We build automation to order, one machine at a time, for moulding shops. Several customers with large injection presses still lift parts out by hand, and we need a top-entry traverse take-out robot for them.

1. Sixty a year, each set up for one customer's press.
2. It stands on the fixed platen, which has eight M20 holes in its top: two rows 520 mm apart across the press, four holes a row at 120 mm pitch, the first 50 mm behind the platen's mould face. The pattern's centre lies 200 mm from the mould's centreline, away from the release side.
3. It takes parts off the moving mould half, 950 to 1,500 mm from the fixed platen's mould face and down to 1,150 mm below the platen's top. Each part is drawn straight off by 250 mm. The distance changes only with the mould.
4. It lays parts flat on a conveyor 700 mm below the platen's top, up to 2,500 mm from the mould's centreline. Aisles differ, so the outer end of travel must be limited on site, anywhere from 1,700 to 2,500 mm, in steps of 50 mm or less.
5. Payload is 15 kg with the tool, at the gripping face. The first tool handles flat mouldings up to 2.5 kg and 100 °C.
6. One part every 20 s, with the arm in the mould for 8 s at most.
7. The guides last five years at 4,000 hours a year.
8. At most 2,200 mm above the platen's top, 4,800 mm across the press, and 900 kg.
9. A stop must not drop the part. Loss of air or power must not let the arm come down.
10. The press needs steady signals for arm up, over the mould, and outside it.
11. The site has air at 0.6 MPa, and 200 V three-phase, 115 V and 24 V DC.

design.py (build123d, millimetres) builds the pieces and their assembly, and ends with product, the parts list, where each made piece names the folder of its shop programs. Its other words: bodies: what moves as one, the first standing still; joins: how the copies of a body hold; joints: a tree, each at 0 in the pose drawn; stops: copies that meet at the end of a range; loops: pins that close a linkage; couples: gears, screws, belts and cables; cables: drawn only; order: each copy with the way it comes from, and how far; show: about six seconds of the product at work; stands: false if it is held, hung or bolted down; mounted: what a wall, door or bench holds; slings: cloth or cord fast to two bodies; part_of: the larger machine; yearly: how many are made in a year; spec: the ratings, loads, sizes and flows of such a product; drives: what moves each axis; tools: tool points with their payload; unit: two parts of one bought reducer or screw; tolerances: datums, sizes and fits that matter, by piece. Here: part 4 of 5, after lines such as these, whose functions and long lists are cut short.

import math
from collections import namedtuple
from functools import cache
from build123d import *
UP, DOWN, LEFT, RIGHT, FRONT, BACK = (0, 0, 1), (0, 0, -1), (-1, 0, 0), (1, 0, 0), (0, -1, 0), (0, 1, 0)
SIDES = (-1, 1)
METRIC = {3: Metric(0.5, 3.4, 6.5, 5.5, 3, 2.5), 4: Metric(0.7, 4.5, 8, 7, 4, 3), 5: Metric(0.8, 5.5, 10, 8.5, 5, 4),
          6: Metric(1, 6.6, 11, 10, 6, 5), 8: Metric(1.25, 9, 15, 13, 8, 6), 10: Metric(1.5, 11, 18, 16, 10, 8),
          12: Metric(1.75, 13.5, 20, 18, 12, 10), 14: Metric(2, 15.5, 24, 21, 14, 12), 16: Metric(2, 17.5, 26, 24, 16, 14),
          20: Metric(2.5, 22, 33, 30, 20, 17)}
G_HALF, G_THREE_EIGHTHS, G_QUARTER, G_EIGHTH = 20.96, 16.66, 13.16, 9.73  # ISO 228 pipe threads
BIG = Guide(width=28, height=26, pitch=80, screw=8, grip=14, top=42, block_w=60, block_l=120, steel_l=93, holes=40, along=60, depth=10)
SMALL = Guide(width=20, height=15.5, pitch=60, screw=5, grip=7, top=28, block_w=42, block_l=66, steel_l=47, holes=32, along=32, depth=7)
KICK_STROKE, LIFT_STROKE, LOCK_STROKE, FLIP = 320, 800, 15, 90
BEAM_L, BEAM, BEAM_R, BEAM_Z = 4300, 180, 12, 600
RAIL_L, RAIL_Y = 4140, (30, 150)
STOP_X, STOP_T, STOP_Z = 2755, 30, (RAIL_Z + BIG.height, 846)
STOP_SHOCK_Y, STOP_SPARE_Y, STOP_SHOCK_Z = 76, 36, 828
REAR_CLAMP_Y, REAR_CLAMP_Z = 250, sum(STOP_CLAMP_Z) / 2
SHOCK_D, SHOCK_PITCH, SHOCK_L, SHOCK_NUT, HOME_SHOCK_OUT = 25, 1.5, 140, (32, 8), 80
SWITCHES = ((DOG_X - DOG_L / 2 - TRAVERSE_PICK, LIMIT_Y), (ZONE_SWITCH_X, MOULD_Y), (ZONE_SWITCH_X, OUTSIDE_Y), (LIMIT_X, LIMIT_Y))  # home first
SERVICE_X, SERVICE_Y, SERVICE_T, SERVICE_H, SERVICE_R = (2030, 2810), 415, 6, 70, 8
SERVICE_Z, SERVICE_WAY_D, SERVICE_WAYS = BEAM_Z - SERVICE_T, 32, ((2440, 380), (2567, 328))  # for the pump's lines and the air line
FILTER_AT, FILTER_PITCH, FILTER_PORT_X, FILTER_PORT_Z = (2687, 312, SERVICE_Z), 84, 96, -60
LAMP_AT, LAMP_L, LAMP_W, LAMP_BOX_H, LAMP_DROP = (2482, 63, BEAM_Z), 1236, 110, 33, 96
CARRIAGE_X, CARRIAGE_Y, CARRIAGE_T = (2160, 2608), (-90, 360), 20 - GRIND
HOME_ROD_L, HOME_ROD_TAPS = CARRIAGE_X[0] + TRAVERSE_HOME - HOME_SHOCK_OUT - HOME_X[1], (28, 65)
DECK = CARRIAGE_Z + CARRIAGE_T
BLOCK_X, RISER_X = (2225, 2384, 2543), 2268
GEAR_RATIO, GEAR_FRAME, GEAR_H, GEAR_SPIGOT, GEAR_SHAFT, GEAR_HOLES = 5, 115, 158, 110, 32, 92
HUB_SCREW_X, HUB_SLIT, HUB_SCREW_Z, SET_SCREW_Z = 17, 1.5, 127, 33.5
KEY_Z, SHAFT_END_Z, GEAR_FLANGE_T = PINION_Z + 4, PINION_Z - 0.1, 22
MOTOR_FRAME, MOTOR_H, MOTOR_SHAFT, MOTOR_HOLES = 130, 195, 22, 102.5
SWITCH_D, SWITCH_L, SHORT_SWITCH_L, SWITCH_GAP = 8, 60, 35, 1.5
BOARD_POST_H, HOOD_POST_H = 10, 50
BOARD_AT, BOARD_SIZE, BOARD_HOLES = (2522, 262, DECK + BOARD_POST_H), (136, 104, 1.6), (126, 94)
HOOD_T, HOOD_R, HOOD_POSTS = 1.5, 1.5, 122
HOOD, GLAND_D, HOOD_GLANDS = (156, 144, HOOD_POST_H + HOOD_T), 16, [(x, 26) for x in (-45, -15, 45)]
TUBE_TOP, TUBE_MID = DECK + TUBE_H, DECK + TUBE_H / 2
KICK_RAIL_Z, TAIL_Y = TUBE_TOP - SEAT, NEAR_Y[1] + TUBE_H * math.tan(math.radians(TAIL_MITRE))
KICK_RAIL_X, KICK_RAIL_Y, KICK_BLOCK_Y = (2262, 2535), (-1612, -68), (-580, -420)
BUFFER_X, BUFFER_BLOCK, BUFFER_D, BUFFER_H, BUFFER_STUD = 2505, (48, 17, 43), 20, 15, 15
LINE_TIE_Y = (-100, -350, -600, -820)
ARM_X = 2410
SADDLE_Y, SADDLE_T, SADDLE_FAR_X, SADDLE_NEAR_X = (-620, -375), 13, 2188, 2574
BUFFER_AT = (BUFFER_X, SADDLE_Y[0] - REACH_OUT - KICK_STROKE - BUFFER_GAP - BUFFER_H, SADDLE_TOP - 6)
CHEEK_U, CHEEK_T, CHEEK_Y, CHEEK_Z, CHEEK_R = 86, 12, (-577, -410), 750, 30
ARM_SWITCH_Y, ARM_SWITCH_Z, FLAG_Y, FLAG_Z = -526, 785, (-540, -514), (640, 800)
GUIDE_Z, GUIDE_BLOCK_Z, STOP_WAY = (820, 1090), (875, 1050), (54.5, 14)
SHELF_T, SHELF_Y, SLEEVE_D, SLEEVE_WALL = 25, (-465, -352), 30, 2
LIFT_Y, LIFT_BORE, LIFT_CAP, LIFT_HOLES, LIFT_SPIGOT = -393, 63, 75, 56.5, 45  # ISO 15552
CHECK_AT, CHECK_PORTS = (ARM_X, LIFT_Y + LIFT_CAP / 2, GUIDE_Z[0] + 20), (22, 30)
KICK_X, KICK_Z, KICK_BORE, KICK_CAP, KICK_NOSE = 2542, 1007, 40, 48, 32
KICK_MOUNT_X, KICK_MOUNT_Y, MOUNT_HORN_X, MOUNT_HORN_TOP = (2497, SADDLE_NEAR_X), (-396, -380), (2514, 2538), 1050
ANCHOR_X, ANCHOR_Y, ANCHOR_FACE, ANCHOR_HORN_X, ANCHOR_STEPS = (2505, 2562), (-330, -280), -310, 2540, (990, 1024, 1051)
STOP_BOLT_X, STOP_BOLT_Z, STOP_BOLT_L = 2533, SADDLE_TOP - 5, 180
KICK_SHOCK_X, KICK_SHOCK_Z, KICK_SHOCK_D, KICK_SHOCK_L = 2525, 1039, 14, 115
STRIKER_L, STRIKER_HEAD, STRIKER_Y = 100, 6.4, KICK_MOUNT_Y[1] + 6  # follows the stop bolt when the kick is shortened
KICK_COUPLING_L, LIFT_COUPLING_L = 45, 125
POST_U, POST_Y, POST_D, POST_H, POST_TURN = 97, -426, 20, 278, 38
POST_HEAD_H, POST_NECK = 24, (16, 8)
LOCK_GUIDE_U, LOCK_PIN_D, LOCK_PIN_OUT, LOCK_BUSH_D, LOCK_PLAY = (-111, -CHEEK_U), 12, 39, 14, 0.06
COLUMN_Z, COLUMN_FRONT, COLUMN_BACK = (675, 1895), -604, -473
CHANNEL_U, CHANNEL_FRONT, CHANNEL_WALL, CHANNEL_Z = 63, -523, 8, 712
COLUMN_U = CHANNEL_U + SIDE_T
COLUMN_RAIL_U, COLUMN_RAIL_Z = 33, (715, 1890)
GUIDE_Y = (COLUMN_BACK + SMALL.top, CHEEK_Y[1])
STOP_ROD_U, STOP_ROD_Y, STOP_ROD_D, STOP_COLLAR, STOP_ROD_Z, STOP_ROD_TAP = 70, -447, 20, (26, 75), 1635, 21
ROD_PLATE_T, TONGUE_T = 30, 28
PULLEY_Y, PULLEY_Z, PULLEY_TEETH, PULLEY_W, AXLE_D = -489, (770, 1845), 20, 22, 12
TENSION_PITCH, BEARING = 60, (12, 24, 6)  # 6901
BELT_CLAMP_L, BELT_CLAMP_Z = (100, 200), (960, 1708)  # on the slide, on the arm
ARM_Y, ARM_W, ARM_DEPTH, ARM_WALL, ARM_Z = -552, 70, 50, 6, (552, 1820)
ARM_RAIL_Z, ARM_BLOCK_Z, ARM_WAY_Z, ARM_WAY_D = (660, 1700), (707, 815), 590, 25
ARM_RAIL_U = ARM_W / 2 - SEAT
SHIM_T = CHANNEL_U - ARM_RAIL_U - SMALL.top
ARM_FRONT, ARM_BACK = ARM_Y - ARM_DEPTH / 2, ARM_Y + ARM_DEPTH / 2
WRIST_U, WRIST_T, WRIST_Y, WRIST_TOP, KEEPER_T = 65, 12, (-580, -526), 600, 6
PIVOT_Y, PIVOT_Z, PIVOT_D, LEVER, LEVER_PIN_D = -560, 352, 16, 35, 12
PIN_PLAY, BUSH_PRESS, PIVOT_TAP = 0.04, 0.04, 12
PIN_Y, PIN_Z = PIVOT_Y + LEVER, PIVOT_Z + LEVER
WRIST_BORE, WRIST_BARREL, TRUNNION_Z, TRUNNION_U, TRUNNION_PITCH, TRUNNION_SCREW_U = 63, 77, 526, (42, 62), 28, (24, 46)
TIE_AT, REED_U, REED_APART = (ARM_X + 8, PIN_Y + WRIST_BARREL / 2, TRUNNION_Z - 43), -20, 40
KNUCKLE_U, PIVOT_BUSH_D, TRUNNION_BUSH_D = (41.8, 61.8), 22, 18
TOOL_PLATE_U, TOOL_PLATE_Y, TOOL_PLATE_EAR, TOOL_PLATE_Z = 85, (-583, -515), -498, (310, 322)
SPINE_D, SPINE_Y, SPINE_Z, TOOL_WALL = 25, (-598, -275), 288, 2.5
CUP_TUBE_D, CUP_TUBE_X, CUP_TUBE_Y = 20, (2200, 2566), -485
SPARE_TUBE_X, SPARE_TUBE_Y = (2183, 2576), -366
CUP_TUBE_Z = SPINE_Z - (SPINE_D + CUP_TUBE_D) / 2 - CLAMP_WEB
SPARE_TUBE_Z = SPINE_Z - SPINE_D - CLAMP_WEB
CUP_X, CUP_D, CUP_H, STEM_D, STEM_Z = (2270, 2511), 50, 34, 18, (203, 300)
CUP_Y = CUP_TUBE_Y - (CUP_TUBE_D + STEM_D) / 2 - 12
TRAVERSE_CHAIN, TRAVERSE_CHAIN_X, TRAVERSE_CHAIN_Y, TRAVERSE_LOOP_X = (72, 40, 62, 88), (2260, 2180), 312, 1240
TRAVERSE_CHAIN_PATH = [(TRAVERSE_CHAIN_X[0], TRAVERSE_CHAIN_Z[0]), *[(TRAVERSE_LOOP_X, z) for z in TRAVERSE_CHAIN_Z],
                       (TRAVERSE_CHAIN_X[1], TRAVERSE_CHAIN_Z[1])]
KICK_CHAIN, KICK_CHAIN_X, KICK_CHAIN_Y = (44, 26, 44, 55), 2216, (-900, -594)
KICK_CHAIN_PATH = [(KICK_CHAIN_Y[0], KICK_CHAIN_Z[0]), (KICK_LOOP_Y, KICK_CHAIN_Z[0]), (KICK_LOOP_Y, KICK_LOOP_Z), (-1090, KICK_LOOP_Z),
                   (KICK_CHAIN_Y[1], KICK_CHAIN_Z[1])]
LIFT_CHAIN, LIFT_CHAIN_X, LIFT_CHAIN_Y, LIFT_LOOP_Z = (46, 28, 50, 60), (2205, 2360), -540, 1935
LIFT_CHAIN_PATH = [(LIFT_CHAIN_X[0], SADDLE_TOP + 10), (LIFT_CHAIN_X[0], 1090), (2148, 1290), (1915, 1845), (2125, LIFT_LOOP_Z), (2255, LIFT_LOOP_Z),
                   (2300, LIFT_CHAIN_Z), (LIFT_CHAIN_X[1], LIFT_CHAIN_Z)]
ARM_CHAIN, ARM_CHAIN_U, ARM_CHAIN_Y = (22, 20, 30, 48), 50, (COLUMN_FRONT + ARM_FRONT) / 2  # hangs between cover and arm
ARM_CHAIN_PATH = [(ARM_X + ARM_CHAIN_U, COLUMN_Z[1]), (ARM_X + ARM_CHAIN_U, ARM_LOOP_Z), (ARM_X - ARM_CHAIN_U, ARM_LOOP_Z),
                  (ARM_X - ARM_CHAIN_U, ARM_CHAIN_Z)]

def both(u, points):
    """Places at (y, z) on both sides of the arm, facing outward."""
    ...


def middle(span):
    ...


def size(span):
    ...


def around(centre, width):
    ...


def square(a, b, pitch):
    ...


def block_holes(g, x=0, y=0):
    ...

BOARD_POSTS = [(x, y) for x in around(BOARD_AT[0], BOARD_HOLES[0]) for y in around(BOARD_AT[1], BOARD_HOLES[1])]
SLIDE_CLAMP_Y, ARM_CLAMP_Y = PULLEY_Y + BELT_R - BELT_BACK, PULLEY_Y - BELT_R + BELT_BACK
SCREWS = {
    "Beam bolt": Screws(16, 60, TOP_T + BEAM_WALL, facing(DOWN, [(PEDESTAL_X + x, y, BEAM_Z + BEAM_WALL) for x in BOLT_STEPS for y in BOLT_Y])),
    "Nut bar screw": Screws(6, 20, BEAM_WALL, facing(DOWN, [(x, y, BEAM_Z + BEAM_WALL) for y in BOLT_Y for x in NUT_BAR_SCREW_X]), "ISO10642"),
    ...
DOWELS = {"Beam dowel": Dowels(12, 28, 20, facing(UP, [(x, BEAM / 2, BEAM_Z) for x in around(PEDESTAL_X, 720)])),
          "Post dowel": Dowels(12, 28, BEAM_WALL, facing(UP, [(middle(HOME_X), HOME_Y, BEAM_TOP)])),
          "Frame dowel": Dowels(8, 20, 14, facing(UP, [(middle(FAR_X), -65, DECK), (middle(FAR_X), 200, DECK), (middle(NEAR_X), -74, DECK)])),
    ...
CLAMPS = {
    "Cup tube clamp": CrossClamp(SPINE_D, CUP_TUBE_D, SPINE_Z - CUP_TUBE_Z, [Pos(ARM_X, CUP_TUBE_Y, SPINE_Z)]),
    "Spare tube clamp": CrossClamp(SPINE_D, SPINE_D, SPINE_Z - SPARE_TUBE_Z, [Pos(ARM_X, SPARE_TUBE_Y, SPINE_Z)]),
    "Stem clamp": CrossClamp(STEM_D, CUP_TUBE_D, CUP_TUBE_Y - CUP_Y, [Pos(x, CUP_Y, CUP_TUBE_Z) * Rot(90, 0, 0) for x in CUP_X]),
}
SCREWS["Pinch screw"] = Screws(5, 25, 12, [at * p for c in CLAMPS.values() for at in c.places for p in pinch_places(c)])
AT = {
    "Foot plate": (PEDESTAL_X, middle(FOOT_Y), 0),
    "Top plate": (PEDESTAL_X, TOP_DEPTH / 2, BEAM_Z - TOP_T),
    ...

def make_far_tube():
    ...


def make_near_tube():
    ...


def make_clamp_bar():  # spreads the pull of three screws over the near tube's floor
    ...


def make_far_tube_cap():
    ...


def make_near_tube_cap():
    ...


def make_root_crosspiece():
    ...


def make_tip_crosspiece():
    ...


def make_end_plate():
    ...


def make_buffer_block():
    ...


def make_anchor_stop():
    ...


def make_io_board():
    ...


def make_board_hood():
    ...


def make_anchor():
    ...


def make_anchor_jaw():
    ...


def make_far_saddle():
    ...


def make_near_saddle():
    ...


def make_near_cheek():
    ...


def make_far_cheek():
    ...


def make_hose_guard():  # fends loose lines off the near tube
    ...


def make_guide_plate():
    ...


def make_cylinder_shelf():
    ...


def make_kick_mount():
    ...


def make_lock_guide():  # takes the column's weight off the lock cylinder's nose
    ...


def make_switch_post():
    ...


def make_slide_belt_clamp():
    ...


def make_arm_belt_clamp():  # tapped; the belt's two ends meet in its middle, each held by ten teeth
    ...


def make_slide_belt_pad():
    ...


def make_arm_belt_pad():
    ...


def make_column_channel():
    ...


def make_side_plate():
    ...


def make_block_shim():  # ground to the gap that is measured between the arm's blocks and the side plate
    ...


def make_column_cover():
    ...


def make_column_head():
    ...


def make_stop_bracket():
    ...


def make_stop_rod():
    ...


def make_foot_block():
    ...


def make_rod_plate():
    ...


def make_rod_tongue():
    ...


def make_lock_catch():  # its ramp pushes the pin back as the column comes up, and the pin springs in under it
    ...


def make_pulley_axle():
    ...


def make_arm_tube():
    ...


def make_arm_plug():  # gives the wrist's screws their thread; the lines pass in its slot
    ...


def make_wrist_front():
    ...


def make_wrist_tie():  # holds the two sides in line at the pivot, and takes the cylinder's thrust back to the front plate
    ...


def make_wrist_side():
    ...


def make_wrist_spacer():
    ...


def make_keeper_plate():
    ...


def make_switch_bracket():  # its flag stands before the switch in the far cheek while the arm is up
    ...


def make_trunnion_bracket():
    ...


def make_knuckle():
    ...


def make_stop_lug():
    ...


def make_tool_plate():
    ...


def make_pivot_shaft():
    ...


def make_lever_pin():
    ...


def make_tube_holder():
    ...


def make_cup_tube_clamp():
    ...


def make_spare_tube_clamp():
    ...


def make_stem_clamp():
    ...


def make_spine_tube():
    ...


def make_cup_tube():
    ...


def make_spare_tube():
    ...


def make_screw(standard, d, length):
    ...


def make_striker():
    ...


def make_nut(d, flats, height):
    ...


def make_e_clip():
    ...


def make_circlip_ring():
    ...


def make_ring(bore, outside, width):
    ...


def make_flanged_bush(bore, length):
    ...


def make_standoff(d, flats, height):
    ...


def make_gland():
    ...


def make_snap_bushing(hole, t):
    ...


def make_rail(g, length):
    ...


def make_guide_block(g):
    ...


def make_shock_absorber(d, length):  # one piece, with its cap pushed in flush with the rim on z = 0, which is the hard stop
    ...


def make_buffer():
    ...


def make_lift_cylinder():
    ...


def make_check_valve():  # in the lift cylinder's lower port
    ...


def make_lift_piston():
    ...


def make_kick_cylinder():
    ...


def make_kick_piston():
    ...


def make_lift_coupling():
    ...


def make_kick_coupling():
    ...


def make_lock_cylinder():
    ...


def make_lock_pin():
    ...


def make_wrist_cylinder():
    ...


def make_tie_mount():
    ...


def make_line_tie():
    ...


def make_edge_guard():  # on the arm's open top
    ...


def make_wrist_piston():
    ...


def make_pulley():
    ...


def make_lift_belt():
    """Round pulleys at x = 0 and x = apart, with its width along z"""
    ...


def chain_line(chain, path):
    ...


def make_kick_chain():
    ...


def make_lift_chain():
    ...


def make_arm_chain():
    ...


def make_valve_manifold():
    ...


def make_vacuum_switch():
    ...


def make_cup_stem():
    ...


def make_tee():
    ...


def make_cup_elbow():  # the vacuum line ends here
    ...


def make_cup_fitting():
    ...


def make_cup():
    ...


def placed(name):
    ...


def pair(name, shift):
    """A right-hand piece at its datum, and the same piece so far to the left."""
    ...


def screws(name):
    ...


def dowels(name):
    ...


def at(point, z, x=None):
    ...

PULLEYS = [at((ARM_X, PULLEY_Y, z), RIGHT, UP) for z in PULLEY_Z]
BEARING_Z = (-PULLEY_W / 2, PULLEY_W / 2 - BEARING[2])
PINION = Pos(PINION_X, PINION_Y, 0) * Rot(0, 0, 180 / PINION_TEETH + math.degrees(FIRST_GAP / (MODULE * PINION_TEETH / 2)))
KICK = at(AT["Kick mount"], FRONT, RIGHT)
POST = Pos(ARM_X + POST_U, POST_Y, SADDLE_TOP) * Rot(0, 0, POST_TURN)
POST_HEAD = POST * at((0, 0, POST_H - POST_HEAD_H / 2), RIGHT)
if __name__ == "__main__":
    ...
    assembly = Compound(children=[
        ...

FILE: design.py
        *[Pos(x, y, DECK) * make_nut(SWITCH_D, 13, 4) for x, y in SWITCHES],  # Switch nut
        POST_HEAD * Pos(0, 0, POST_D / 2) * make_nut(SWITCH_D, 13, 4),  # Switch nut-5
        at((ARM_X - CHEEK_U - CHEEK_T, ARM_SWITCH_Y, ARM_SWITCH_Z), LEFT) * make_nut(SWITCH_D, 13, 4),  # Switch nut-6
        *[Pos(x, y, DECK) * make_standoff(3, 5.5, BOARD_POST_H) for x, y in BOARD_POSTS],  # Board standoff
        *[Pos(BOARD_AT[0], y, DECK) * make_standoff(4, 7, HOOD_POST_H) for y in around(BOARD_AT[1], HOOD_POSTS)],  # Hood standoff
        Pos(BOARD_AT) * make_io_board(),  # IO board-1
        Pos(*BOARD_AT[:2], DECK) * make_board_hood(),  # Board hood-1
        *[at((BOARD_AT[0] + x, BOARD_AT[1] - HOOD[1] / 2, DECK + z), FRONT) * make_gland() for x, z in HOOD_GLANDS],  # Gland
        *[at((BOARD_AT[0] + x, BOARD_AT[1] - HOOD[1] / 2 + HOOD_T, DECK + z), BACK) * make_nut(GLAND_D, 19, 4) for x, z in HOOD_GLANDS],  # Gland nut
        *dowels("Frame dowel"),  # Frame dowel
        placed("Far tube") * make_far_tube(),  # Far tube-1
        placed("Far tube cap") * make_far_tube_cap(),  # Far tube cap-1
        placed("Near tube") * make_near_tube(),  # Near tube-1
        placed("Near tube cap") * make_near_tube_cap(),  # Near tube cap-1
        placed("Clamp bar") * make_clamp_bar(),  # Clamp bar-1
        placed("Root crosspiece") * make_root_crosspiece(),  # Root crosspiece-1
        placed("Tip crosspiece") * make_tip_crosspiece(),  # Tip crosspiece-1
        placed("End plate") * make_end_plate(),  # End plate-1
        *[at((x, middle(KICK_RAIL_Y), KICK_RAIL_Z), UP, BACK) * make_rail(SMALL, size(KICK_RAIL_Y)) for x in KICK_RAIL_X],  # Kick rail
        placed("Buffer block") * make_buffer_block(),  # Buffer block-1
        at(BUFFER_AT, BACK) * make_buffer(),  # Buffer-1
        placed("Anchor stop") * make_anchor_stop(),  # Anchor stop-1
        *[Pos(KICK_CHAIN_X, y, TUBE_TOP) * make_line_tie() for y in LINE_TIE_Y],  # Line tie
        placed("Kick chain") * make_kick_chain(),  # Kick chain-1

        placed("Anchor") * make_anchor(),  # Anchor-1
        *dowels("Reach pin"),  # Reach pin
        placed("Anchor jaw") * make_anchor_jaw(),  # Anchor jaw-1
        at((STOP_BOLT_X, SADDLE_Y[1] + STOP_BOLT_L, STOP_BOLT_Z), BACK) * make_screw("ROD", 10, STOP_BOLT_L),  # Stop bolt-1
        at((STOP_BOLT_X, ANCHOR_Y[1], STOP_BOLT_Z), BACK, RIGHT) * make_nut(10, 16, 5),  # Stop bolt nut-1
        at((KICK_SHOCK_X, STRIKER_Y + STRIKER_HEAD, KICK_SHOCK_Z), FRONT) * make_shock_absorber(KICK_SHOCK_D, KICK_SHOCK_L),  # Kick shock absorber-1
        at((KICK_SHOCK_X, ANCHOR_Y[1], KICK_SHOCK_Z), BACK, UP) * make_nut(KICK_SHOCK_D, 21, 7),  # Kick shock nut-1
        at((KICK_X, ANCHOR_FACE, KICK_Z), FRONT) * make_kick_coupling(),  # Kick coupling-1
        at((KICK_X, ANCHOR_FACE - KICK_COUPLING_L, KICK_Z), FRONT) * make_nut(14, 21, 7),  # Kick rod nut-1
        KICK * make_kick_piston(),  # Kick piston-1

        KICK * make_kick_cylinder(),  # Kick cylinder-1
        at((KICK_X, KICK_MOUNT_Y[1], KICK_Z), BACK, RIGHT) * make_nut(KICK_NOSE, 41, 9),  # Nose nut-1
        placed("Kick mount") * make_kick_mount(),  # Kick mount-1
        at((KICK_SHOCK_X, STRIKER_Y, KICK_SHOCK_Z), BACK, RIGHT) * make_striker(),  # Striker-1
        at((KICK_SHOCK_X, KICK_MOUNT_Y[1], KICK_SHOCK_Z), BACK, RIGHT) * make_nut(10, 16, 5),  # Striker nut-1
        *[at((x, y, KICK_RAIL_Z), UP, BACK) * make_guide_block(SMALL) for x in KICK_RAIL_X for y in KICK_BLOCK_Y],  # Kick block
        placed("Far saddle") * make_far_saddle(),  # Far saddle-1
        placed("Near saddle") * make_near_saddle(),  # Near saddle-1
        placed("Far cheek") * make_far_cheek(),  # Far cheek-1
        placed("Near cheek") * make_near_cheek(),  # Near cheek-1
        placed("Hose guard") * make_hose_guard(),  # Hose guard-1
        placed("Guide plate") * make_guide_plate(),  # Guide plate-1
        *dowels("Cheek dowel"),  # Cheek dowel
        *[at((ARM_X + s * COLUMN_RAIL_U, COLUMN_BACK, z), BACK, UP) * make_guide_block(SMALL) for s in SIDES for z in GUIDE_BLOCK_Z],  # Column block
        placed("Cylinder shelf") * make_cylinder_shelf(),  # Cylinder shelf-1
        placed("Lift cylinder") * make_lift_cylinder(),  # Lift cylinder-1
        at(CHECK_AT, BACK, UP) * make_check_valve(),  # Check valve-1
        at((ARM_X, SLIDE_CLAMP_Y, BELT_CLAMP_Z[0]), BACK, RIGHT) * make_slide_belt_clamp(),  # Slide belt clamp-1
        at((ARM_X, GUIDE_Y[0], BELT_CLAMP_Z[0]), FRONT, RIGHT) * make_slide_belt_pad(),  # Slide belt pad-1
        POST * make_switch_post(),  # Switch post-1
        placed("Lock cylinder") * make_lock_cylinder(),  # Lock cylinder-1
        placed("Lock cylinder") * make_lock_pin(),  # Lock pin-1
        placed("Lock guide") * make_lock_guide(),  # Lock guide-1
        at(AT["Lock guide"], RIGHT) * make_ring(LOCK_PIN_D + LOCK_PLAY, LOCK_BUSH_D + BUSH_PRESS, size(LOCK_GUIDE_U)),  # Lock bush-1
        placed("Valve manifold") * make_valve_manifold(),  # Valve manifold-1
        placed("Lift chain") * make_lift_chain(),  # Lift chain-1

        placed("Column channel") * make_column_channel(),  # Column channel-1
        *[at((ARM_X + s * COLUMN_RAIL_U, COLUMN_BACK, middle(COLUMN_RAIL_Z)), BACK, UP) * make_rail(SMALL, size(COLUMN_RAIL_Z)) for s in SIDES],  # Column rail
        *[p * make_side_plate() for p in pair("Side plate", CHANNEL_U + COLUMN_U)],  # Side plate
        placed("Column cover") * make_column_cover(),  # Column cover-1
        placed("Column head") * make_column_head(),  # Column head-1
        *dowels("Bracket dowel"),  # Bracket dowel
        placed("Stop bracket") * make_stop_bracket(),  # Stop bracket-1
        Pos(ARM_X + STOP_ROD_U, STOP_ROD_Y, STOP_ROD_Z) * make_stop_rod(),  # Stop rod-1
        placed("Foot block") * make_foot_block(),  # Foot block-1
        placed("Rod plate") * make_rod_plate(),  # Rod plate-1
        placed("Rod tongue") * make_rod_tongue(),  # Rod tongue-1
        placed("Rod tongue") * make_lift_coupling(),  # Lift coupling-1
        placed("Rod tongue") * Pos(0, 0, LIFT_COUPLING_L) * make_nut(16, 24, 8),  # Lift rod nut-1
        placed("Lift cylinder") * make_lift_piston(),  # Lift piston-1
        placed("Lock catch") * make_lock_catch(),  # Lock catch-1
        *dowels("Catch dowel"),  # Catch dowel
        *[p * make_pulley_axle() for p in PULLEYS],  # Pulley axle
        *[p * make_pulley() for p in PULLEYS],  # Pulley
        *[p * Pos(0, 0, z) * make_ring(BEARING[0], 15.8, BEARING[2]) for p in PULLEYS for z in BEARING_Z],  # Bearing inner ring
        *[p * Pos(0, 0, z) * make_ring(16, *BEARING[1:]) for p in PULLEYS for z in BEARING_Z],  # Bearing outer ring
        *[at((ARM_X + s * PULLEY_W / 2, PULLEY_Y, z), (s, 0, 0), (0, 0, -s)) * make_circlip_ring() for z in PULLEY_Z for s in SIDES],  # Axle clip
        PULLEYS[0] * make_lift_belt(),  # Lift belt-1
        *[at((ARM_X + s * ARM_RAIL_U, ARM_Y, z), (s, 0, 0), UP) * make_guide_block(SMALL) for s in SIDES for z in ARM_BLOCK_Z],  # Arm block
        *[p * make_block_shim() for p in pair("Block shim", 2 * CHANNEL_U - SHIM_T)],  # Block shim
        placed("Arm chain") * make_arm_chain(),  # Arm chain-1

        placed("Arm tube") * make_arm_tube(),  # Arm tube-1
        Pos(ARM_X, ARM_Y, ARM_Z[1]) * make_edge_guard(),  # Edge guard-1
        *[at((ARM_X + s * ARM_RAIL_U, ARM_Y, middle(ARM_RAIL_Z)), (s, 0, 0), UP) * make_rail(SMALL, size(ARM_RAIL_Z)) for s in SIDES],  # Arm rail
        at((ARM_X, ARM_CLAMP_Y, BELT_CLAMP_Z[1]), FRONT, RIGHT) * make_arm_belt_clamp(),  # Arm belt clamp-1
        at((ARM_X, ARM_BACK, BELT_CLAMP_Z[1]), BACK, RIGHT) * make_arm_belt_pad(),  # Arm belt pad-1
        placed("Arm plug") * make_arm_plug(),  # Arm plug-1
        at((ARM_X, ARM_BACK, ARM_WAY_Z), BACK) * make_snap_bushing(ARM_WAY_D, ARM_WALL),  # Arm bushing-1
        placed("Wrist front") * make_wrist_front(),  # Wrist front-1
        placed("Wrist tie") * make_wrist_tie(),  # Wrist tie-1
        *dowels("Wrist dowel"),  # Wrist dowel
        *[p * make_wrist_side() for p in pair("Wrist side", 2 * WRIST_U + WRIST_T)],  # Wrist side
        *[p * make_wrist_spacer() for p in pair("Wrist spacer", WRIST_U + ARM_W / 2)],  # Wrist spacer
        *[p * make_keeper_plate() for p in pair("Keeper plate", 2 * (WRIST_U + WRIST_T) + KEEPER_T)],  # Keeper plate
        *[Pos(ARM_X + s * TRUNNION_U[0], PIN_Y, TRUNNION_Z) * Rot(0, 90 - 90 * s, 0) * make_trunnion_bracket() for s in SIDES],  # Trunnion bracket
        *[at((ARM_X + s * TRUNNION_U[0], PIN_Y, TRUNNION_Z), (-s, 0, 0)) * make_flanged_bush(12, 12) for s in SIDES],  # Trunnion bush
        Pos(ARM_X, PIN_Y, TRUNNION_Z) * make_wrist_cylinder(),  # Wrist cylinder-1
        Pos(ARM_X, PIN_Y, TRUNNION_Z) * make_wrist_piston(),  # Wrist piston-1
        Pos(TIE_AT) * make_tie_mount(),  # Tie mount-1
        at((ARM_X, PIVOT_Y, PIVOT_Z), RIGHT) * make_pivot_shaft(),  # Pivot shaft-1
        placed("Switch bracket") * make_switch_bracket(),  # Switch bracket-1
        placed("Vacuum switch") * make_vacuum_switch(),  # Vacuum switch-1

        placed("Tool plate") * make_tool_plate(),  # Tool plate-1
        *[p * make_knuckle() for p in pair("Knuckle", 2 * middle(KNUCKLE_U))],  # Knuckle
        *[p * make_flanged_bush(16, 16) for p in both(KNUCKLE_U[1], [(PIVOT_Y, PIVOT_Z)])],  # Pivot bush
        *[p * make_stop_lug() for p in pair("Stop lug", 2 * (TOOL_PLATE_U - 7))],  # Stop lug
        at((ARM_X, PIN_Y, PIN_Z), RIGHT) * make_lever_pin(),  # Lever pin-1
        *[at((ARM_X + s * KNUCKLE_U[0], PIN_Y, PIN_Z), (-s, 0, 0), FRONT) * make_e_clip() for s in SIDES],  # Pin clip
        placed("Tube holder") * make_tube_holder(),  # Tube holder-1
        at((ARM_X, SPINE_Y[0], SPINE_Z), BACK) * make_spine_tube(),  # Spine tube-1
        at((CUP_TUBE_X[0], CUP_TUBE_Y, CUP_TUBE_Z), RIGHT) * make_cup_tube(),  # Cup tube-1
        at((SPARE_TUBE_X[0], SPARE_TUBE_Y, SPARE_TUBE_Z), RIGHT) * make_spare_tube(),  # Spare tube-1
        CLAMPS["Cup tube clamp"].places[0] * make_cup_tube_clamp(),  # Cup tube clamp-1
        CLAMPS["Spare tube clamp"].places[0] * make_spare_tube_clamp(),  # Spare tube clamp-1
        *[p * make_stem_clamp() for p in CLAMPS["Stem clamp"].places],  # Stem clamp
        *[Pos(x, CUP_Y, STEM_Z[0]) * make_cup_stem() for x in CUP_X],  # Cup stem
        Pos(CUP_X[1], CUP_Y, STEM_Z[1]) * make_tee(),  # Tee-1
        Pos(CUP_X[0], CUP_Y, STEM_Z[1]) * make_cup_elbow(),  # Cup elbow-1
        *[Pos(x, CUP_Y, STEM_Z[0]) * make_cup_fitting() for x in CUP_X],  # Cup fitting
        *[Pos(x, CUP_Y, STEM_Z[0]) * make_cup() for x in CUP_X],  # Cup

        *screws("Beam bolt"),  # Beam bolt
        *screws("Nut bar screw"),  # Nut bar screw
        *screws("Traverse rail screw"),  # Traverse rail screw
        *screws("Rack screw"),  # Rack screw
        *screws("Home post screw"),  # Home post screw
        *screws("Home rod screw"),  # Home rod screw
        *screws("End stop screw"),  # End stop screw
        *screws("Dog screw"),  # Dog screw
        *screws("Stop leg screw"),  # Stop leg screw
        *screws("Service plate screw"),  # Service plate screw
        *screws("Tray screw"),  # Tray screw
        *screws("Pump screw"),  # Pump screw
        *screws("Tank screw"),  # Tank screw
        *screws("Filter screw"),  # Filter screw
        *screws("Dump valve screw"),  # Dump valve screw
        *screws("Socket screw"),  # Socket screw
        *screws("Earth screw"),  # Earth screw
        *screws("Lamp screw"),  # Lamp screw
        *screws("Guard screw"),  # Guard screw
        *screws("Tray chain screw"),  # Tray chain screw
        *screws("Carriage chain screw"),  # Carriage chain screw
        *screws("Carriage screw"),  # Carriage screw
        *screws("Wire bracket screw"),  # Wire bracket screw
        *screws("Gearbox screw"),  # Gearbox screw
        *screws("Pinion screw"),  # Pinion screw
        *screws("Hub screw"),  # Hub screw
        *screws("Motor screw"),  # Motor screw
        *screws("Far tube screw"),  # Far tube screw
        *screws("Near tube screw"),  # Near tube screw
        *screws("Near cross screw"),  # Near cross screw
        *screws("Far cross screw"),  # Far cross screw
        *screws("Near end screw"),  # Near end screw
        *screws("Far end screw"),  # Far end screw
        *screws("Kick rail screw"),  # Kick rail screw
        *screws("Buffer block screw"),  # Buffer block screw
        *screws("Anchor stop screw"),  # Anchor stop screw
        *screws("Board screw"),  # Board screw
        *screws("Hood screw"),  # Hood screw
        *screws("Frame chain screw"),  # Frame chain screw
        *screws("Slide chain screw"),  # Slide chain screw
        *screws("Chain foot screw"),  # Chain foot screw
        *screws("Chain head screw"),  # Chain head screw
        *screws("Saddle screw"),  # Saddle screw
        *screws("Cheek top screw"),  # Cheek top screw
        *screws("Post screw"),  # Post screw
        *screws("Cheek screw"),  # Cheek screw
        *screws("Hose guard screw"),  # Hose guard screw
        *screws("Guide inner screw"),  # Guide inner screw
        *screws("Guide outer screw"),  # Guide outer screw
        *screws("Shelf screw"),  # Shelf screw
        *screws("Lift cylinder screw"),  # Lift cylinder screw
        *screws("Kick mount screw"),  # Kick mount screw
        *screws("Jaw screw"),  # Jaw screw
        *screws("Lock screw"),  # Lock screw
        *screws("Lock guide screw"),  # Lock guide screw
        *screws("Valve screw"),  # Valve screw
        *screws("Column rail screw"),  # Column rail screw
        *screws("Side plate screw"),  # Side plate screw
        *screws("Arm block screw"),  # Arm block screw
        *screws("Foot block screw"),  # Foot block screw
        *screws("Foot web screw"),  # Foot web screw
        *screws("Cover screw"),  # Cover screw
        *screws("Head screw"),  # Head screw
        *screws("Tension screw"),  # Tension screw
        *screws("Stop bracket screw"),  # Stop bracket screw
        *screws("Stop rod screw"),  # Stop rod screw
        *screws("Rod plate screw"),  # Rod plate screw
        *screws("Tongue screw"),  # Tongue screw
        *screws("Catch screw"),  # Catch screw
        *screws("Head chain screw"),  # Head chain screw
        *screws("Arm chain screw"),  # Arm chain screw
        *screws("Slide clamp screw"),  # Slide clamp screw
        *screws("Arm clamp screw"),  # Arm clamp screw
        *screws("Arm rail screw"),  # Arm rail screw
        *screws("Plug screw"),  # Plug screw
        *screws("Wrist front screw"),  # Wrist front screw
        *screws("Wrist side screw"),  # Wrist side screw
        *screws("Trunnion screw"),  # Trunnion screw
        *screws("Wrist tie screw"),  # Wrist tie screw
        *screws("Keeper screw"),  # Keeper screw
        *screws("Pivot screw"),  # Pivot screw
        *screws("Vacuum switch screw"),  # Vacuum switch screw
        *screws("Knuckle screw"),  # Knuckle screw
        *screws("Lug screw"),  # Lug screw
        *screws("Holder screw"),  # Holder screw
        *screws("Holder pinch screw"),  # Holder pinch screw
        *screws("Pinch screw"),  # Pinch screw
    ])

CREAM, BRIGHT, BLACKENED = "#d8d5be paint", "anodised aluminium", "blackened steel"
STEEL, SHEET, C45, ALUMINIUM, EXTRUDED = "mild steel S235", "steel DC01", "steel C45", "aluminium 6061-T6", "aluminium 6063-T6"
MADE = {
    (STEEL, CREAM): ["Foot plate", "Upright", "Web", "Top plate", "Beam", "Rail pad", "Rack ledge", "Home post", "End stop", "Stop bar", "Stop foot",
                     "Front stop leg", "Rear stop leg", "Service plate", "Carriage plate", "Far tube", "Far tube cap", "Near tube", "Near tube cap"],
    (STEEL, "zinc steel"): ["Nut bar", "Clamp bar", "Switch dog", "Zone cam", "Wire bracket", "Anchor stop", "Shock sleeve", "Lock guide"],
    (SHEET, "steel"): ["Block shim"],
    (SHEET, CREAM): ["Board hood", "Column cover"],
    (SHEET, "#9a9c98 paint"): ["Tray"],
    (C45, "steel"): ["Rack"],
    (C45, BLACKENED): ["Pinion"],
    (STEEL, BLACKENED): ["Hose guard"],
    ("alloy steel 42CrMo4", BLACKENED): ["Anchor jaw", "Lock catch", "Pulley axle", "Pivot shaft", "Lever pin"],
    (C45, "zinc steel"): ["Home rod", "Stop rod", "Stop pin"],
    (ALUMINIUM, CREAM): ["Root crosspiece", "Tip crosspiece", "End plate", "Buffer block", "Far saddle", "Near saddle", "Far cheek", "Near cheek",
                         "Guide plate", "Side plate", "Column head", "Stop bracket", "Foot block", "Rod plate", "Wrist front", "Wrist side",
                         "Wrist spacer", "Keeper plate", "Switch bracket"],
    (ALUMINIUM, BRIGHT): ["Anchor", "Cylinder shelf", "Kick mount", "Switch post", "Slide belt clamp", "Arm belt clamp", "Slide belt pad",
                          "Arm belt pad", "Rod tongue", "Arm plug", "Wrist tie", "Trunnion bracket", "Knuckle", "Stop lug", "Tool plate",
                          "Tube holder", *CLAMPS],
    (EXTRUDED, CREAM): ["Column channel", "Arm tube"],
    (EXTRUDED, BRIGHT): ["Spine tube", "Cup tube", "Spare tube"],
    ("FR4", "green"): ["IO board"],
}


def bought(name, material, finish, grams, *threads, **more):
    return {"bought": name, "material": material, "finish": finish, "grams": grams, "threads": [t for some in threads for t in some], **more}


def threads(male, d, pitch, way, points, length):
    return [{"male": male, "d": d, "pitch": pitch, "from": list(p), "to": list(Vector(p) + Vector(way) * length)} for p in points]

def guide_pieces(name, g, length):
    """A rail with its blocks, sold as a set."""
    kind, per_mm, grams = ("30, long low blocks of 47 kN", 4.3, 1100) if g is BIG else ("20, low blocks", 2.1, 300)
    unit = f"profile rail guide {kind}, {length} long"
    holes = threads(False, g.screw, METRIC[g.screw].pitch, DOWN, [(x, y, g.top) for x, y in block_holes(g)], g.depth)
    return {f"{name} rail": bought(unit, "bearing steel", "ground steel", round(per_mm * length)),
            f"{name} block": bought(unit, "bearing steel", "ground steel", grams, holes)}


def chain_piece(chain, path, ends, finish, grams):
    length = 5 * round(chain_line(chain, path).length / 5)
    return bought(f"cable chain {chain[0]} x {chain[1]}, R {chain[3]}, {length} long, with {ends}", "PA6", finish, grams, flexible=True)


O = [(0, 0, 0)]
GEARBOX = f"planetary gearbox {GEAR_FRAME}, {GEAR_RATIO}:1, 160 N m"
SERVO = "AC servo motor 200 V 1 kW, 4.8 N m, 2000 rpm, with 24 V brake and encoder"
LIFT_CYLINDER = f"tie-rod air cylinder {LIFT_BORE} x {LIFT_STROKE}, ISO 15552, cushioned, two reed switches, 1870 N at 6 bar"
KICK_CYLINDER = f"tie-rod air cylinder {KICK_BORE} x {KICK_STROKE}, nose mounted, cushioned, two reed switches, 754 N at 6 bar"
WRIST_CYLINDER = f"compact air cylinder {WRIST_BORE} x {2 * LEVER} with trunnions and rod eye, two reed switches, 1870 N at 6 bar"
LOCK_CYLINDER = f"free-mount air cylinder 20 x {LOCK_STROKE}, spring extended, long plain rod, two reed switches"
LAMP = "fluorescent work lamp 115 V 2 x 40 W with reflector and wire guard"
CONNECTOR = "heavy-duty rectangular connector size 10B, keyed, with levers, closed back shell, glands and M32 fitting for 28 mm conduit"
POWER_CONNECTOR, SIGNAL_CONNECTOR = f"{CONNECTOR}, 10 contacts and earth, 500 V 16 A", f"{CONNECTOR}, 42 crimp contacts, 250 V 10 A"
CUP = f"bellows suction cup {CUP_D} mm, 1.5 folds, silicone, G1/4 male, 103 N"
BOUGHT = {
    **guide_pieces("Traverse", BIG, RAIL_L), **guide_pieces("Kick", SMALL, size(KICK_RAIL_Y)),
    **guide_pieces("Column", SMALL, size(COLUMN_RAIL_Z)), **guide_pieces("Arm", SMALL, size(ARM_RAIL_Z)),
    **{name: {"bought": f"{s.standard} M{s.d}x{s.length}", "finish": BLACKENED} for name, s in SCREWS.items()},
    **{name: {"bought": f"ISO2338 {d.d}x{d.length}"} for name, d in DOWELS.items()},
    "Stop clamp screw": {"bought": "ISO4026 M16x25", "finish": BLACKENED},
    "Rear clamp screw": {"bought": f"ISO4026 M16x{REAR_CLAMP_Y - BEAM}", "finish": BLACKENED},
    "Pinion set screw": {"bought": "ISO4026 M6x6"},
    "Stop bolt": {"bought": f"ROD M10x{STOP_BOLT_L}"},
    "Stop bolt nut": {"bought": "ISO4035 M10"},
    "Striker": {"bought": f"ISO4017 M10x{STRIKER_L}", "finish": BLACKENED},
    "Striker nut": {"bought": "ISO4035 M10"},
    "Shock nut": bought("lock nut M25 x 1.5, 32 across flats", "steel", "nickel", 25, threads(False, SHOCK_D, SHOCK_PITCH, UP, O, SHOCK_NUT[1])),
    "Lift rod nut": {"bought": "ISO4035 M16x1.5"},
    "Kick rod nut": {"bought": "ISO4035 M14x1.5"},
    "Kick shock nut": {"bought": "ISO4035 M14x1.5"},
    "Switch nut": {"bought": "ISO4035 M8x1"},
    "Axle clip": bought("shaft circlip DIN 471 12 x 1, groove 11.5 x 1.1", "spring steel", BLACKENED, 0.496, flexible=True),
    "Pin clip": {"bought": "DIN6799 9"},
    "Bearing inner ring": {"bought": "BEARING 6901"},
    "Bearing outer ring": {"bought": "BEARING 6901"},
    "Gland": {"bought": "GLAND M16"},
    "Gland nut": bought("gland lock nut M16 x 1.5", "PA6", "grey plastic", 1, threads(False, GLAND_D, 1.5, UP, O, 4)),
    **{name: bought(f"snap bushing for cables, {d} hole, {t} panel", "PA6", "black plastic", grams, flexible=True)
       for name, d, t, grams in (("Snap bushing", SERVICE_WAY_D, SERVICE_T, 2), ("Arm bushing", ARM_WAY_D, ARM_WALL, 1.5))},
    "Edge guard": bought("clip-on edge protector for a 6 mm wall, 220 long", "PVC", "black plastic", 12, flexible=True),
    "Line tie": bought("self-adhesive mount 28 x 28 with cable tie", "PA6", "black plastic", 5),
    "Earth lug": bought("serrated crimp ring terminal M6, 2.5 mm2, for the earth wire", "copper", "nickel", 2),
    "End washer": bought("large washer ISO 7093, 13 x 37 x 3", "steel", "zinc steel", 22),
    "Tie mount": bought("self-adhesive mount 19 x 19 with cable tie", "PA6", "black plastic", 2),
    "Nose nut": bought("cylinder mounting nut M32 x 2", "steel", "zinc steel", 45, threads(False, KICK_NOSE, 2, UP, O, 9)),
    "Key": bought("parallel key DIN 6885 B 10 x 8 x 32", "steel", "steel", 20),
    "Board standoff": bought("male-female hexagon standoff M3 x 10 + 6", "brass", "nickel", 2, threads(True, 3, 0.5, DOWN, O, 6),
                             threads(False, 3, 0.5, DOWN, [(0, 0, BOARD_POST_H)], 7)),
    "Hood standoff": bought("male-female hexagon standoff M4 x 50 + 6", "brass", "nickel", 17, threads(True, 4, 0.7, DOWN, O, 6),
                            threads(False, 4, 0.7, DOWN, [(0, 0, HOOD_POST_H)], 9)),
    "Trunnion bush": bought("flanged sintered bush 12 x 18 x 12, flange 24 x 3", "sintered bronze", "bronze", 15),
    "Pivot bush": bought("flanged sintered bush 16 x 22 x 16, flange 28 x 3", "sintered bronze", "bronze", 24),
    "Lock bush": bought("wrapped plain bush 12 x 14 x 25, steel-backed PTFE", "steel", "bronze", 8),
    "Shock absorber": bought("hydraulic shock absorber M25 x 1.5, 25 stroke, 136 J, with integral positive stop", "steel", "nickel", 350,
                             threads(True, SHOCK_D, SHOCK_PITCH, DOWN, [(0, 0, -10)], SHOCK_L - 10)),
    "Kick shock absorber": bought("hydraulic shock absorber M14 x 1.5, 15 stroke, 22 J", "steel", "nickel", 95,
                                  threads(True, KICK_SHOCK_D, SHOCK_PITCH, DOWN, [(0, 0, -10)], KICK_SHOCK_L - 10)),
    "Buffer": bought("rubber buffer 20 x 15 with M6 stud", "rubber", "black rubber", 14, threads(True, 6, 1, DOWN, O, BUFFER_STUD)),
    "Proximity switch": bought("inductive proximity switch M8 x 1, 4 mm range, 24 V PNP", "brass", "nickel", 20,
                               threads(True, SWITCH_D, 1, UP, O, SWITCH_L)),
    "Short switch": bought("inductive proximity switch M8 x 1, short, 2 mm range on all metals, 24 V PNP", "brass", "nickel", 15,
                           threads(True, SWITCH_D, 1, UP, O, SHORT_SWITCH_L)),
    "Gearbox case": bought(GEARBOX, "steel", CREAM, 5200, threads(False, 8, 1.25, DOWN, [(x, y, GEAR_H) for x, y in square(0, 0, MOTOR_HOLES)], 18),
                           threads(False, 8, 1.25, UP, [(x, y, 0) for x, y in square(0, 0, GEAR_HOLES)], 18)),
    "Gearbox output": bought(GEARBOX, "steel", "steel", 2000, threads(False, 12, 1.75, UP, [(0, 0, SHAFT_END_Z - DECK)], 28)),
    "Gearbox input": bought(GEARBOX, "steel", "steel", 500, threads(False, 5, 0.8, BACK, [(HUB_SCREW_X, HUB_SLIT / 2, HUB_SCREW_Z)], 15)),
    "Servo stator": bought(SERVO, "aluminium", CREAM, 6000),
    "Servo rotor": bought(SERVO, "steel", "steel", 2200),
    "Lift cylinder": bought(LIFT_CYLINDER, "aluminium", BRIGHT, 3700,
                            threads(False, 8, 1.25, UP, [(x, y, 0) for x, y in square(0, 0, LIFT_HOLES)], 18),
                            threads(False, G_THREE_EIGHTHS, 1.337, FRONT, [Vector(CHECK_AT) - Vector(AT["Lift cylinder"])], 11)),
    "Check valve": bought("pilot-operated check valve G3/8 with flow control and manual release, 10 bar", "aluminium", "nickel", 110,
                          threads(True, G_THREE_EIGHTHS, 1.337, DOWN, O, 9)),
    "Lift piston": bought(LIFT_CYLINDER, "chromed steel C45", "chrome", 2500, threads(True, 16, 1.5, DOWN, [(0, 0, -37)], 32)),
    "Kick cylinder": bought(KICK_CYLINDER, "aluminium", BRIGHT, 1100, threads(True, KICK_NOSE, 2, DOWN, O, 28)),
    "Kick piston": bought(KICK_CYLINDER, "chromed steel C45", "chrome", 700, threads(True, 14, 1.5, DOWN, [(0, 0, -30)], 28)),
    "Wrist cylinder": bought(WRIST_CYLINDER, "aluminium", "dark grey paint", 1100),
    "Wrist piston": bought(WRIST_CYLINDER, "chromed steel C45", "chrome", 480),
    "Lock cylinder": bought(LOCK_CYLINDER, "aluminium", BRIGHT, 170),
    "Lock pin": bought(LOCK_CYLINDER, "chromed steel C45", "chrome", 55),
    "Lift coupling": bought("floating joint M16 x 1.5", "steel", "zinc steel", 900, threads(True, 16, 1.5, DOWN, O, 24),
                            threads(False, 16, 1.5, DOWN, [(0, 0, LIFT_COUPLING_L)], 24)),
    "Kick coupling": bought("floating joint M14 x 1.5", "steel", BLACKENED, 200, threads(True, 14, 1.5, DOWN, O, 21),
                            threads(False, 14, 1.5, DOWN, [(0, 0, KICK_COUPLING_L)], 20)),
    "Pulley": bought("timing idler pulley AT10, 20 teeth, 16 mm belt, bored for two 6901 bearings", "aluminium", BRIGHT, 150),
    "Lift belt": bought("timing belt AT10, 16 wide, polyurethane with steel cords, 2350 long, 235 teeth", "polyurethane rubber", "black rubber", 240,
                        flexible=True),
    "Traverse chain": chain_piece(TRAVERSE_CHAIN, TRAVERSE_CHAIN_PATH, "end brackets", "black plastic", 2400),
    "Kick chain": chain_piece(KICK_CHAIN, KICK_CHAIN_PATH, "one fixed and one pivoting end bracket", "#2b2d33 plastic", 600),
    "Lift chain": chain_piece(LIFT_CHAIN, LIFT_CHAIN_PATH, "links that bend both ways, and pivoting end brackets", "#2b2d33 plastic", 800),
    "Arm chain": chain_piece(ARM_CHAIN, ARM_CHAIN_PATH, "side-mounted end brackets", "black plastic", 260),
    "Lamp housing": bought(LAMP, "steel", "#d9dad4 paint", 3800,
                           threads(False, 4, 0.7, UP, [(x, 0, -LAMP_DROP) for x in around(0, LAMP_L - 20)], 10)),
    "Lamp tube": bought(LAMP, "glass", "#e8e6e0 plastic", 280),
    "Lamp guard": bought(LAMP, "steel", "white paint", 330),
    "Vacuum pump": bought("oil-free vane vacuum pump 115 V 250 W, 125 l/min, with thermal cut-out", "cast iron", "black paint", 14000),
    "Vacuum tank": bought("vacuum tank 1 l with bracket, and with a non-return valve in its inlet", "steel", "#b9bcb8 paint", 1100),
    "Air filter unit": bought("filter regulator with gauge and mist separator G1/2, 10 bar", "aluminium", "#b9bcb8 paint", 1500,
                              threads(False, G_HALF, 1.814, LEFT, [(FILTER_PORT_X, 0, FILTER_PORT_Z)], 14)),
    "Inlet elbow": bought("long hose elbow G1/2, swivelling, 10 bar", "steel", "zinc steel", 210, threads(True, G_HALF, 1.814, LEFT, O, 12)),
    "Dump valve": bought("soft-start and dump valve G1/2, 24 V 2 W, lockable, with silencer and pressure switch", "aluminium", "#b9bcb8 paint", 700),
    "Socket": bought(POWER_CONNECTOR, "aluminium", "#74787c paint", 150),
    "Plug": bought(POWER_CONNECTOR, "aluminium", "#74787c paint", 250),
    "Signal socket": bought(SIGNAL_CONNECTOR, "aluminium", "#74787c paint", 150),
    "Signal plug": bought(SIGNAL_CONNECTOR, "aluminium", "#74787c paint", 250),
    "Valve manifold": bought("manifold of solenoid valves 24 V 1 W with silencers: three 5/3 closed centre, two 3/2 with spring return, "
                             "of which the vacuum's passes at rest", "aluminium", "#b9bcb8 paint", 1100),
    "Vacuum switch": bought("vacuum switch 24 V PNP with suction filter", "aluminium", BRIGHT, 280),
    "Cup stem": bought("suction cup stem 18 x 97, G1/4 and G1/8 female", "aluminium", "nickel", 70, threads(False, G_QUARTER, 1.337, UP, O, 10),
                       threads(False, G_EIGHTH, 0.907, DOWN, [(0, 0, size(STEM_Z))], 8)),
    "Tee": bought("push-in branch tee G1/8, 6 mm tube, swivelling, 10 bar", "brass", "nickel", 14, threads(True, G_EIGHTH, 0.907, DOWN, O, 6)),
    "Cup elbow": bought("push-in elbow G1/8, 6 mm tube, swivelling, 10 bar", "brass", "nickel", 11, threads(True, G_EIGHTH, 0.907, DOWN, O, 6)),
    "Cup fitting": bought(CUP, "brass", "nickel", 20, threads(True, G_QUARTER, 1.337, UP, O, 9)),
    "Cup": bought(CUP, "silicone rubber", "#c8323c plastic", 18, flexible=True),
}


def tapped(name, d, pitch, way, points, length):
    return threads(False, d, pitch, way, [Vector(p) - Vector(AT[name]) for p in points], length)


# The threads of made pieces that take something other than a standard screw
PLANNED = {
    "Home rod": threads(False, SHOCK_D, SHOCK_PITCH, DOWN, [(0, 0, HOME_ROD_L)], HOME_ROD_TAPS[1]),
    "Stop bar": tapped("Stop bar", SHOCK_D, SHOCK_PITCH, RIGHT, [(STOP_X + STOP_T, STOP_SHOCK_Y, STOP_SHOCK_Z)], STOP_T),
    "Cylinder shelf": tapped("Cylinder shelf", SHOCK_D, SHOCK_PITCH, DOWN, [(x, STOP_ROD_Y, GUIDE_Z[0]) for x in around(ARM_X, 2 * STOP_ROD_U)],
                             SHELF_T),
    "Carriage plate": tapped("Carriage plate", SWITCH_D, 1, DOWN, [(x, y, DECK) for x, y in SWITCHES], CARRIAGE_T),
    "Far cheek": tapped("Far cheek", SWITCH_D, 1, LEFT, [(ARM_X - CHEEK_U, ARM_SWITCH_Y, ARM_SWITCH_Z)], CHEEK_T),
    "Switch post": threads(False, SWITCH_D, 1, LEFT, [(POST_D / 2, 0, POST_H - POST_HEAD_H / 2)], POST_D),
    "Anchor": [*tapped("Anchor", KICK_SHOCK_D, SHOCK_PITCH, BACK, [(KICK_X, ANCHOR_FACE, KICK_Z), (KICK_SHOCK_X, ANCHOR_FACE, KICK_SHOCK_Z)],
                       ANCHOR_Y[1] - ANCHOR_FACE),
               *tapped("Anchor", 10, 1.5, BACK, [(STOP_BOLT_X, ANCHOR_Y[0], STOP_BOLT_Z)], size(ANCHOR_Y))],
    "Rod tongue": threads(False, 16, 1.5, DOWN, O, TONGUE_T),
}

BODIES = {name: [] for name in ("base", "saddle stop", "stop pin", "carriage", "pinion", "rotor", "anchor", "slide", "lock pin", "column",
                                "lower pulley", "upper pulley", "arm", "wrist barrel", "wrist rod", "flap")}


def each(name, count=None):
    """The copies of a piece or of a set of screws."""
    return [f"{name}-{k + 1}" for k in range(count or len(SCREWS[name].places))]


def put(body, way, *copies, travel=60, **more):
    """One step of the assembly, which also books the copies to their body."""
    names = [c if c[0] == "@" or c[-1].isdigit() else f"{c}-1" for c in copies]
    BODIES[body] += [n for n in names if n[0] != "@"]
    return {"put": names, **({"from": list(way), "travel": travel} if way else {}), **more}


def unit(way, *parts, travel=60):
    """The parts of one bought unit, each with its body, in one step."""
    return {"put": [put(body, way, name)["put"][0] for body, name in parts], "from": list(way), "travel": travel}


def screw_in(body, *names):
    """Steps for sets of screws, one for each way that they come from."""
    steps = []
    for name in names:
        ways = [tuple(round(v) for v in Plane(p).z_dir) for p in SCREWS[name].places]
        steps += [put(body, way, *[c for c, w in zip(each(name), ways) if w == way], travel=SCREWS[name].length + 2) for way in dict.fromkeys(ways)]
    return steps


def group(name, *steps):
    return {"group": name, "steps": list(steps)}


def sides(body, name, travel=60):
    return [put(body, (s, 0, 0), f"{name}-{k}", travel=travel) for k, s in enumerate(SIDES, 1)]


def pulley_steps(k, body):
    rings = lambda n: [(body, f"Bearing outer ring-{n}"), ("column", f"Bearing inner ring-{n}")]
    return [group(body, put(body, None, f"Pulley-{k}"), unit(LEFT, *rings(2 * k - 1), travel=10), unit(RIGHT, *rings(2 * k), travel=10)),
            put(body, FRONT, f"@{body}", travel=90), put("column", FRONT, f"Axle clip-{2 * k - 1}", f"Axle clip-{2 * k}"),
            put("column", RIGHT, f"Pulley axle-{k}", travel=140)]  # pliers spread each circlip as the axle's end comes to it


def stem_steps(k, side):
    return [put("flap", side, f"Stem clamp-{k}", travel=100), put("flap", DOWN, f"Cup stem-{k}", travel=80),
            put("flap", RIGHT, f"Pinch screw-{2 * k + 3}"), put("flap", DOWN, f"Pinch screw-{2 * k + 4}")]


ORDER = [
    put("base", None, "Foot plate"), put("base", UP, *each("Upright", 2)), put("base", BACK, "Web", travel=300), put("base", UP, "Top plate"),
    put("base", UP, *each("Beam dowel", 2), travel=25),
    group("beam", put("base", None, "Beam"), put("base", BACK, "Rack ledge"), put("base", UP, *each("Rail pad", 2)),
          put("base", LEFT, *each("Nut bar", 2), travel=1200), *screw_in("base", "Nut bar screw")),
    put("base", UP, "@beam"), *screw_in("base", "Beam bolt"),
    put("base", UP, *each("Traverse rail", 2)), *screw_in("base", "Traverse rail screw"),
    *[put("carriage", RIGHT, f"Traverse block-{2 * k + 1}", f"Traverse block-{2 * k + 2}", travel=BEAM_L - x) for k, x in enumerate(BLOCK_X)],
    group("home post", put("base", None, "Home post"), put("base", DOWN, "Post dowel", travel=25)),
    put("base", UP, "Rack"), put("base", UP, "Switch dog", "Zone cam-1", "Zone cam-2", "Zone cam-4", "End stop"), put("base", UP, "Zone cam-3"),
    put("base", UP, "@home post"), *screw_in("base", "Rack screw", "Dog screw", "End stop screw", "Home post screw"),
    put("base", RIGHT, "Home rod"), *screw_in("base", "Home rod screw"), put("base", RIGHT, "Shock absorber-1"),
    put("base", RIGHT, "Shock nut-1", travel=110),
    put("base", BACK, "Service plate"), *screw_in("base", "Service plate screw"),
    put("base", UP, "Tray", "Earth lug", "Dump valve", *each("Snap bushing", 2)), *screw_in("base", "Tray screw", "Earth screw", "Dump valve screw"),
    put("base", DOWN, "Vacuum pump", "Air filter unit", "Socket", "Signal socket"), *screw_in("base", "Pump screw", "Filter screw", "Socket screw"),
    put("base", DOWN, "Vacuum tank"), *screw_in("base", "Tank screw"),
    put("base", DOWN, "Plug", "Signal plug"), put("base", RIGHT, "Inlet elbow"),
    put("base", DOWN, "Lamp housing", *each("Lamp tube", 2)), *screw_in("base", "Lamp screw"), put("base", DOWN, "Lamp guard"),
    *screw_in("base", "Guard screw"),
    put("base", UP, "Traverse chain"), *screw_in("base", "Tray chain screw"),

    group("carriage", put("carriage", None, "Carriage plate"),
          unit(UP, ("carriage", "Gearbox case"), ("pinion", "Gearbox output"), ("rotor", "Gearbox input"), travel=90),
          *screw_in("carriage", "Gearbox screw"),
          put("pinion", tuple(Plane(PINION).x_dir), "Key", travel=12), put("pinion", DOWN, "Pinion"),
          put("pinion", tuple(Plane(PINION).x_dir), "Pinion set screw", travel=10),
          put("pinion", DOWN, "End washer"), *screw_in("pinion", "Pinion screw"),
          unit(UP, ("carriage", "Servo stator"), ("rotor", "Servo rotor")), *screw_in("carriage", "Motor screw"),
          put("rotor", FRONT, "Hub screw", travel=80)),
    put("carriage", UP, "@carriage", travel=90), *screw_in("carriage", "Carriage screw", "Carriage chain screw"),
    put("carriage", UP, *each("Proximity switch", 4), "Wire bracket", travel=70), put("carriage", UP, *each("Switch nut", 4)),
    *screw_in("carriage", "Wire bracket screw"),
    put("carriage", UP, *each("Board standoff", 4), *each("Hood standoff", 2)), put("carriage", UP, "IO board"), *screw_in("carriage", "Board screw"),
    group("hood", put("carriage", None, "Board hood"), put("carriage", FRONT, *each("Gland", 3)),
          put("carriage", BACK, *each("Gland nut", 3), travel=15)),
    put("carriage", UP, "@hood"), *screw_in("carriage", "Hood screw"),
    put("carriage", UP, *each("Frame dowel", 3), travel=20),
    group("far tube", put("carriage", None, "Far tube"), put("carriage", FRONT, "Far tube cap")), put("carriage", UP, "@far tube"),
    group("near tube", put("carriage", None, "Near tube"), put("carriage", FRONT, "Near tube cap")), put("carriage", UP, "@near tube"),
    put("carriage", None, "Clamp bar", path=[[0, 0, 12], [0, 65, 0], [0, 0, 120]]),
    *screw_in("carriage", "Far tube screw", "Near tube screw"), put("carriage", UP, "Root crosspiece", travel=110),
    put("carriage", FRONT, "Tip crosspiece"),
    *screw_in("carriage", "Near cross screw", "Far cross screw"),
    put("carriage", UP, *each("Kick rail", 2)), *screw_in("carriage", "Kick rail screw"),
    put("slide", FRONT, "Kick block-2", "Kick block-4", travel=1240), put("slide", FRONT, "Kick block-1", "Kick block-3", travel=1080),
    put("carriage", FRONT, "End plate"), *screw_in("carriage", "Near end screw", "Far end screw"),
    put("carriage", UP, "Buffer block", "Anchor stop", *each("Line tie", len(LINE_TIE_Y))),
    *screw_in("carriage", "Buffer block screw", "Anchor stop screw"), put("carriage", BACK, "Buffer", travel=25),
    group("saddle stop", put("saddle stop", None, "Stop bar"), put("saddle stop", DOWN, "Stop foot"), put("saddle stop", LEFT, "Front stop leg"),
          put("saddle stop", RIGHT, "Shock absorber-2", travel=80),
          put("saddle stop", RIGHT, "Shock nut-2", travel=80)),
    put("saddle stop", UP, "@saddle stop", travel=220), put("saddle stop", BACK, "Rear stop leg"), *screw_in("saddle stop", "Stop leg screw"),
    put("saddle stop", FRONT, *each("Stop clamp screw", 2)), put("saddle stop", BACK, "Rear clamp screw"), put("stop pin", UP, "Stop pin"),

    group("vertical unit", put("column", None, "Column channel"),
          *pulley_steps(1, "lower pulley"), *pulley_steps(2, "upper pulley"), put("column", None, "Lift belt", in_place="threaded"),
          put("column", UP, "Column head"), *screw_in("column", "Head screw", "Tension screw"),
          put("slide", None, "Slide belt clamp-1", path=[[0, -3, 0], [120, 0, 0]]), put("column", BACK, *each("Column rail", 2)),
          *screw_in("column", "Column rail screw"),
          put("slide", UP, "Column block-2", "Column block-4", travel=920), put("slide", DOWN, "Column block-1", "Column block-3", travel=220),
          group("guide plate", put("slide", None, "Guide plate"), put("slide", LEFT, "Cheek dowel-1", "Cheek dowel-2", travel=15),
                put("slide", RIGHT, "Cheek dowel-3", "Cheek dowel-4", travel=15)),
          put("slide", BACK, "Slide belt pad"), put("slide", BACK, "@guide plate"),
          *screw_in("slide", "Guide inner screw", "Guide outer screw", "Slide clamp screw"),
          put("arm", None, "Arm belt clamp-1", path=[[0, 3, 0], [32, 0, 0], [0, -80, 0]]), put("arm", FRONT, "Arm belt pad"),
          group("arm", put("arm", None, "Arm tube"), put("arm", UP, "Edge guard", travel=15), *sides("arm", "Arm rail"), *screw_in("arm", "Arm rail screw"),
                put("column", DOWN, "Arm block-2", "Arm block-4", travel=320), put("column", DOWN, "Arm block-1", "Arm block-3", travel=200)),
          put("arm", FRONT, "@arm"), *screw_in("arm", "Arm clamp screw"),
          put("column", DOWN, "Foot block"), *screw_in("column", "Foot web screw"),
          group("left side", put("column", None, "Side plate-1"), put("column", LEFT, "Catch dowel", travel=15), put("column", LEFT, "Lock catch"),
                *screw_in("column", "Catch screw")),
          *sides("column", "Block shim"), put("column", LEFT, "@left side"), put("column", RIGHT, "Side plate-2"),
          *screw_in("column", "Side plate screw", "Arm block screw", "Foot block screw"),
          put("column", FRONT, "Arm chain"), *screw_in("column", "Head chain screw"), *screw_in("arm", "Arm chain screw"),
          put("column", FRONT, "Column cover"), *screw_in("column", "Cover screw"),
          group("stop rod", put("column", None, "Stop bracket"), put("column", DOWN, "Stop rod"), *screw_in("column", "Stop rod screw")),
          put("column", UP, *each("Bracket dowel", 2), travel=15), put("column", UP, "@stop rod", travel=300), *screw_in("column", "Stop bracket screw"),
          put("slide", BACK, "Cylinder shelf"), *screw_in("slide", "Shelf screw"),
          unit(UP, ("slide", "Lift cylinder"), ("column", "Lift piston"), travel=90), *screw_in("slide", "Lift cylinder screw"),
          put("slide", BACK, "Check valve"), put("slide", DOWN, "Shock absorber-3", "Shock absorber-4"),
          put("slide", DOWN, *each("Shock sleeve", 2), travel=130), put("slide", DOWN, "Shock nut-3", "Shock nut-4", travel=130),
          put("column", DOWN, "Lift rod nut"), put("column", DOWN, "Lift coupling"), put("column", DOWN, "Rod plate"),
          *screw_in("column", "Rod plate screw"),
          put("column", DOWN, "Rod tongue"), *screw_in("column", "Tongue screw"),
          put("slide", LEFT, "Far cheek"), put("slide", RIGHT, "Near cheek"), put("slide", BACK, "Hose guard"),
          *screw_in("slide", "Cheek screw", "Hose guard screw"),
          group("near saddle", put("slide", None, "Near saddle"), put("slide", UP, "Switch post"), *screw_in("slide", "Post screw")),
          put("slide", LEFT, "Far saddle"), put("slide", RIGHT, "@near saddle"), *screw_in("slide", "Cheek top screw")),
    put("slide", UP, "@vertical unit", travel=450), *screw_in("slide", "Saddle screw"),
    *[put("slide", tuple(Plane(POST_HEAD).z_dir), name) for name in ("Short switch-1", "Switch nut-5")],
    put("slide", LEFT, "Short switch-2"), put("slide", LEFT, "Switch nut-6"),
    group("lock guide", put("slide", None, "Lock guide"), put("slide", LEFT, "Lock bush", travel=30)), put("slide", LEFT, "@lock guide", travel=140),
    unit(LEFT, ("slide", "Lock cylinder"), ("lock pin", "Lock pin")), put("slide", UP, "Valve manifold", "Kick mount"),
    *screw_in("slide", "Lock screw", "Lock guide screw", "Valve screw", "Kick mount screw"),
    unit(FRONT, ("slide", "Kick cylinder"), ("anchor", "Kick piston"), travel=80), put("slide", BACK, "Nose nut"),
    group("striker", put("slide", None, "Striker"), put("slide", FRONT, "Striker nut", travel=110)), put("slide", BACK, "@striker", travel=110),
    put("anchor", BACK, "Kick rod nut"), put("anchor", BACK, "Kick coupling"),
    group("anchor", put("anchor", None, "Anchor"), put("anchor", DOWN, "Reach pin", travel=15)),
    put("anchor", None, "@anchor", path=[[0, 70, 0], [0, 0, 120]]), put("anchor", RIGHT, "Anchor jaw"), *screw_in("anchor", "Jaw screw"),
    put("anchor", BACK, "Stop bolt", "Kick shock absorber", travel=150), put("anchor", BACK, "Stop bolt nut", "Kick shock nut", travel=90),
    put("carriage", LEFT, "Kick chain"), *screw_in("carriage", "Frame chain screw"), *screw_in("slide", "Slide chain screw"),
    put("slide", UP, "Lift chain"), *screw_in("slide", "Chain foot screw"), *screw_in("column", "Chain head screw"),

    group("wrist front", put("arm", None, "Wrist front"), put("arm", BACK, "Wrist tie"), *screw_in("arm", "Wrist tie screw"),
          *sides("arm", "Wrist dowel", 15)),
    group("wrist cylinder", unit(UP, ("wrist barrel", "Wrist cylinder"), ("wrist rod", "Wrist piston")), put("wrist barrel", BACK, "Tie mount"),
          *sides("arm", "Trunnion bush"), *sides("arm", "Trunnion bracket"), put("arm", FRONT, "@wrist front"), *screw_in("arm", "Trunnion screw")),
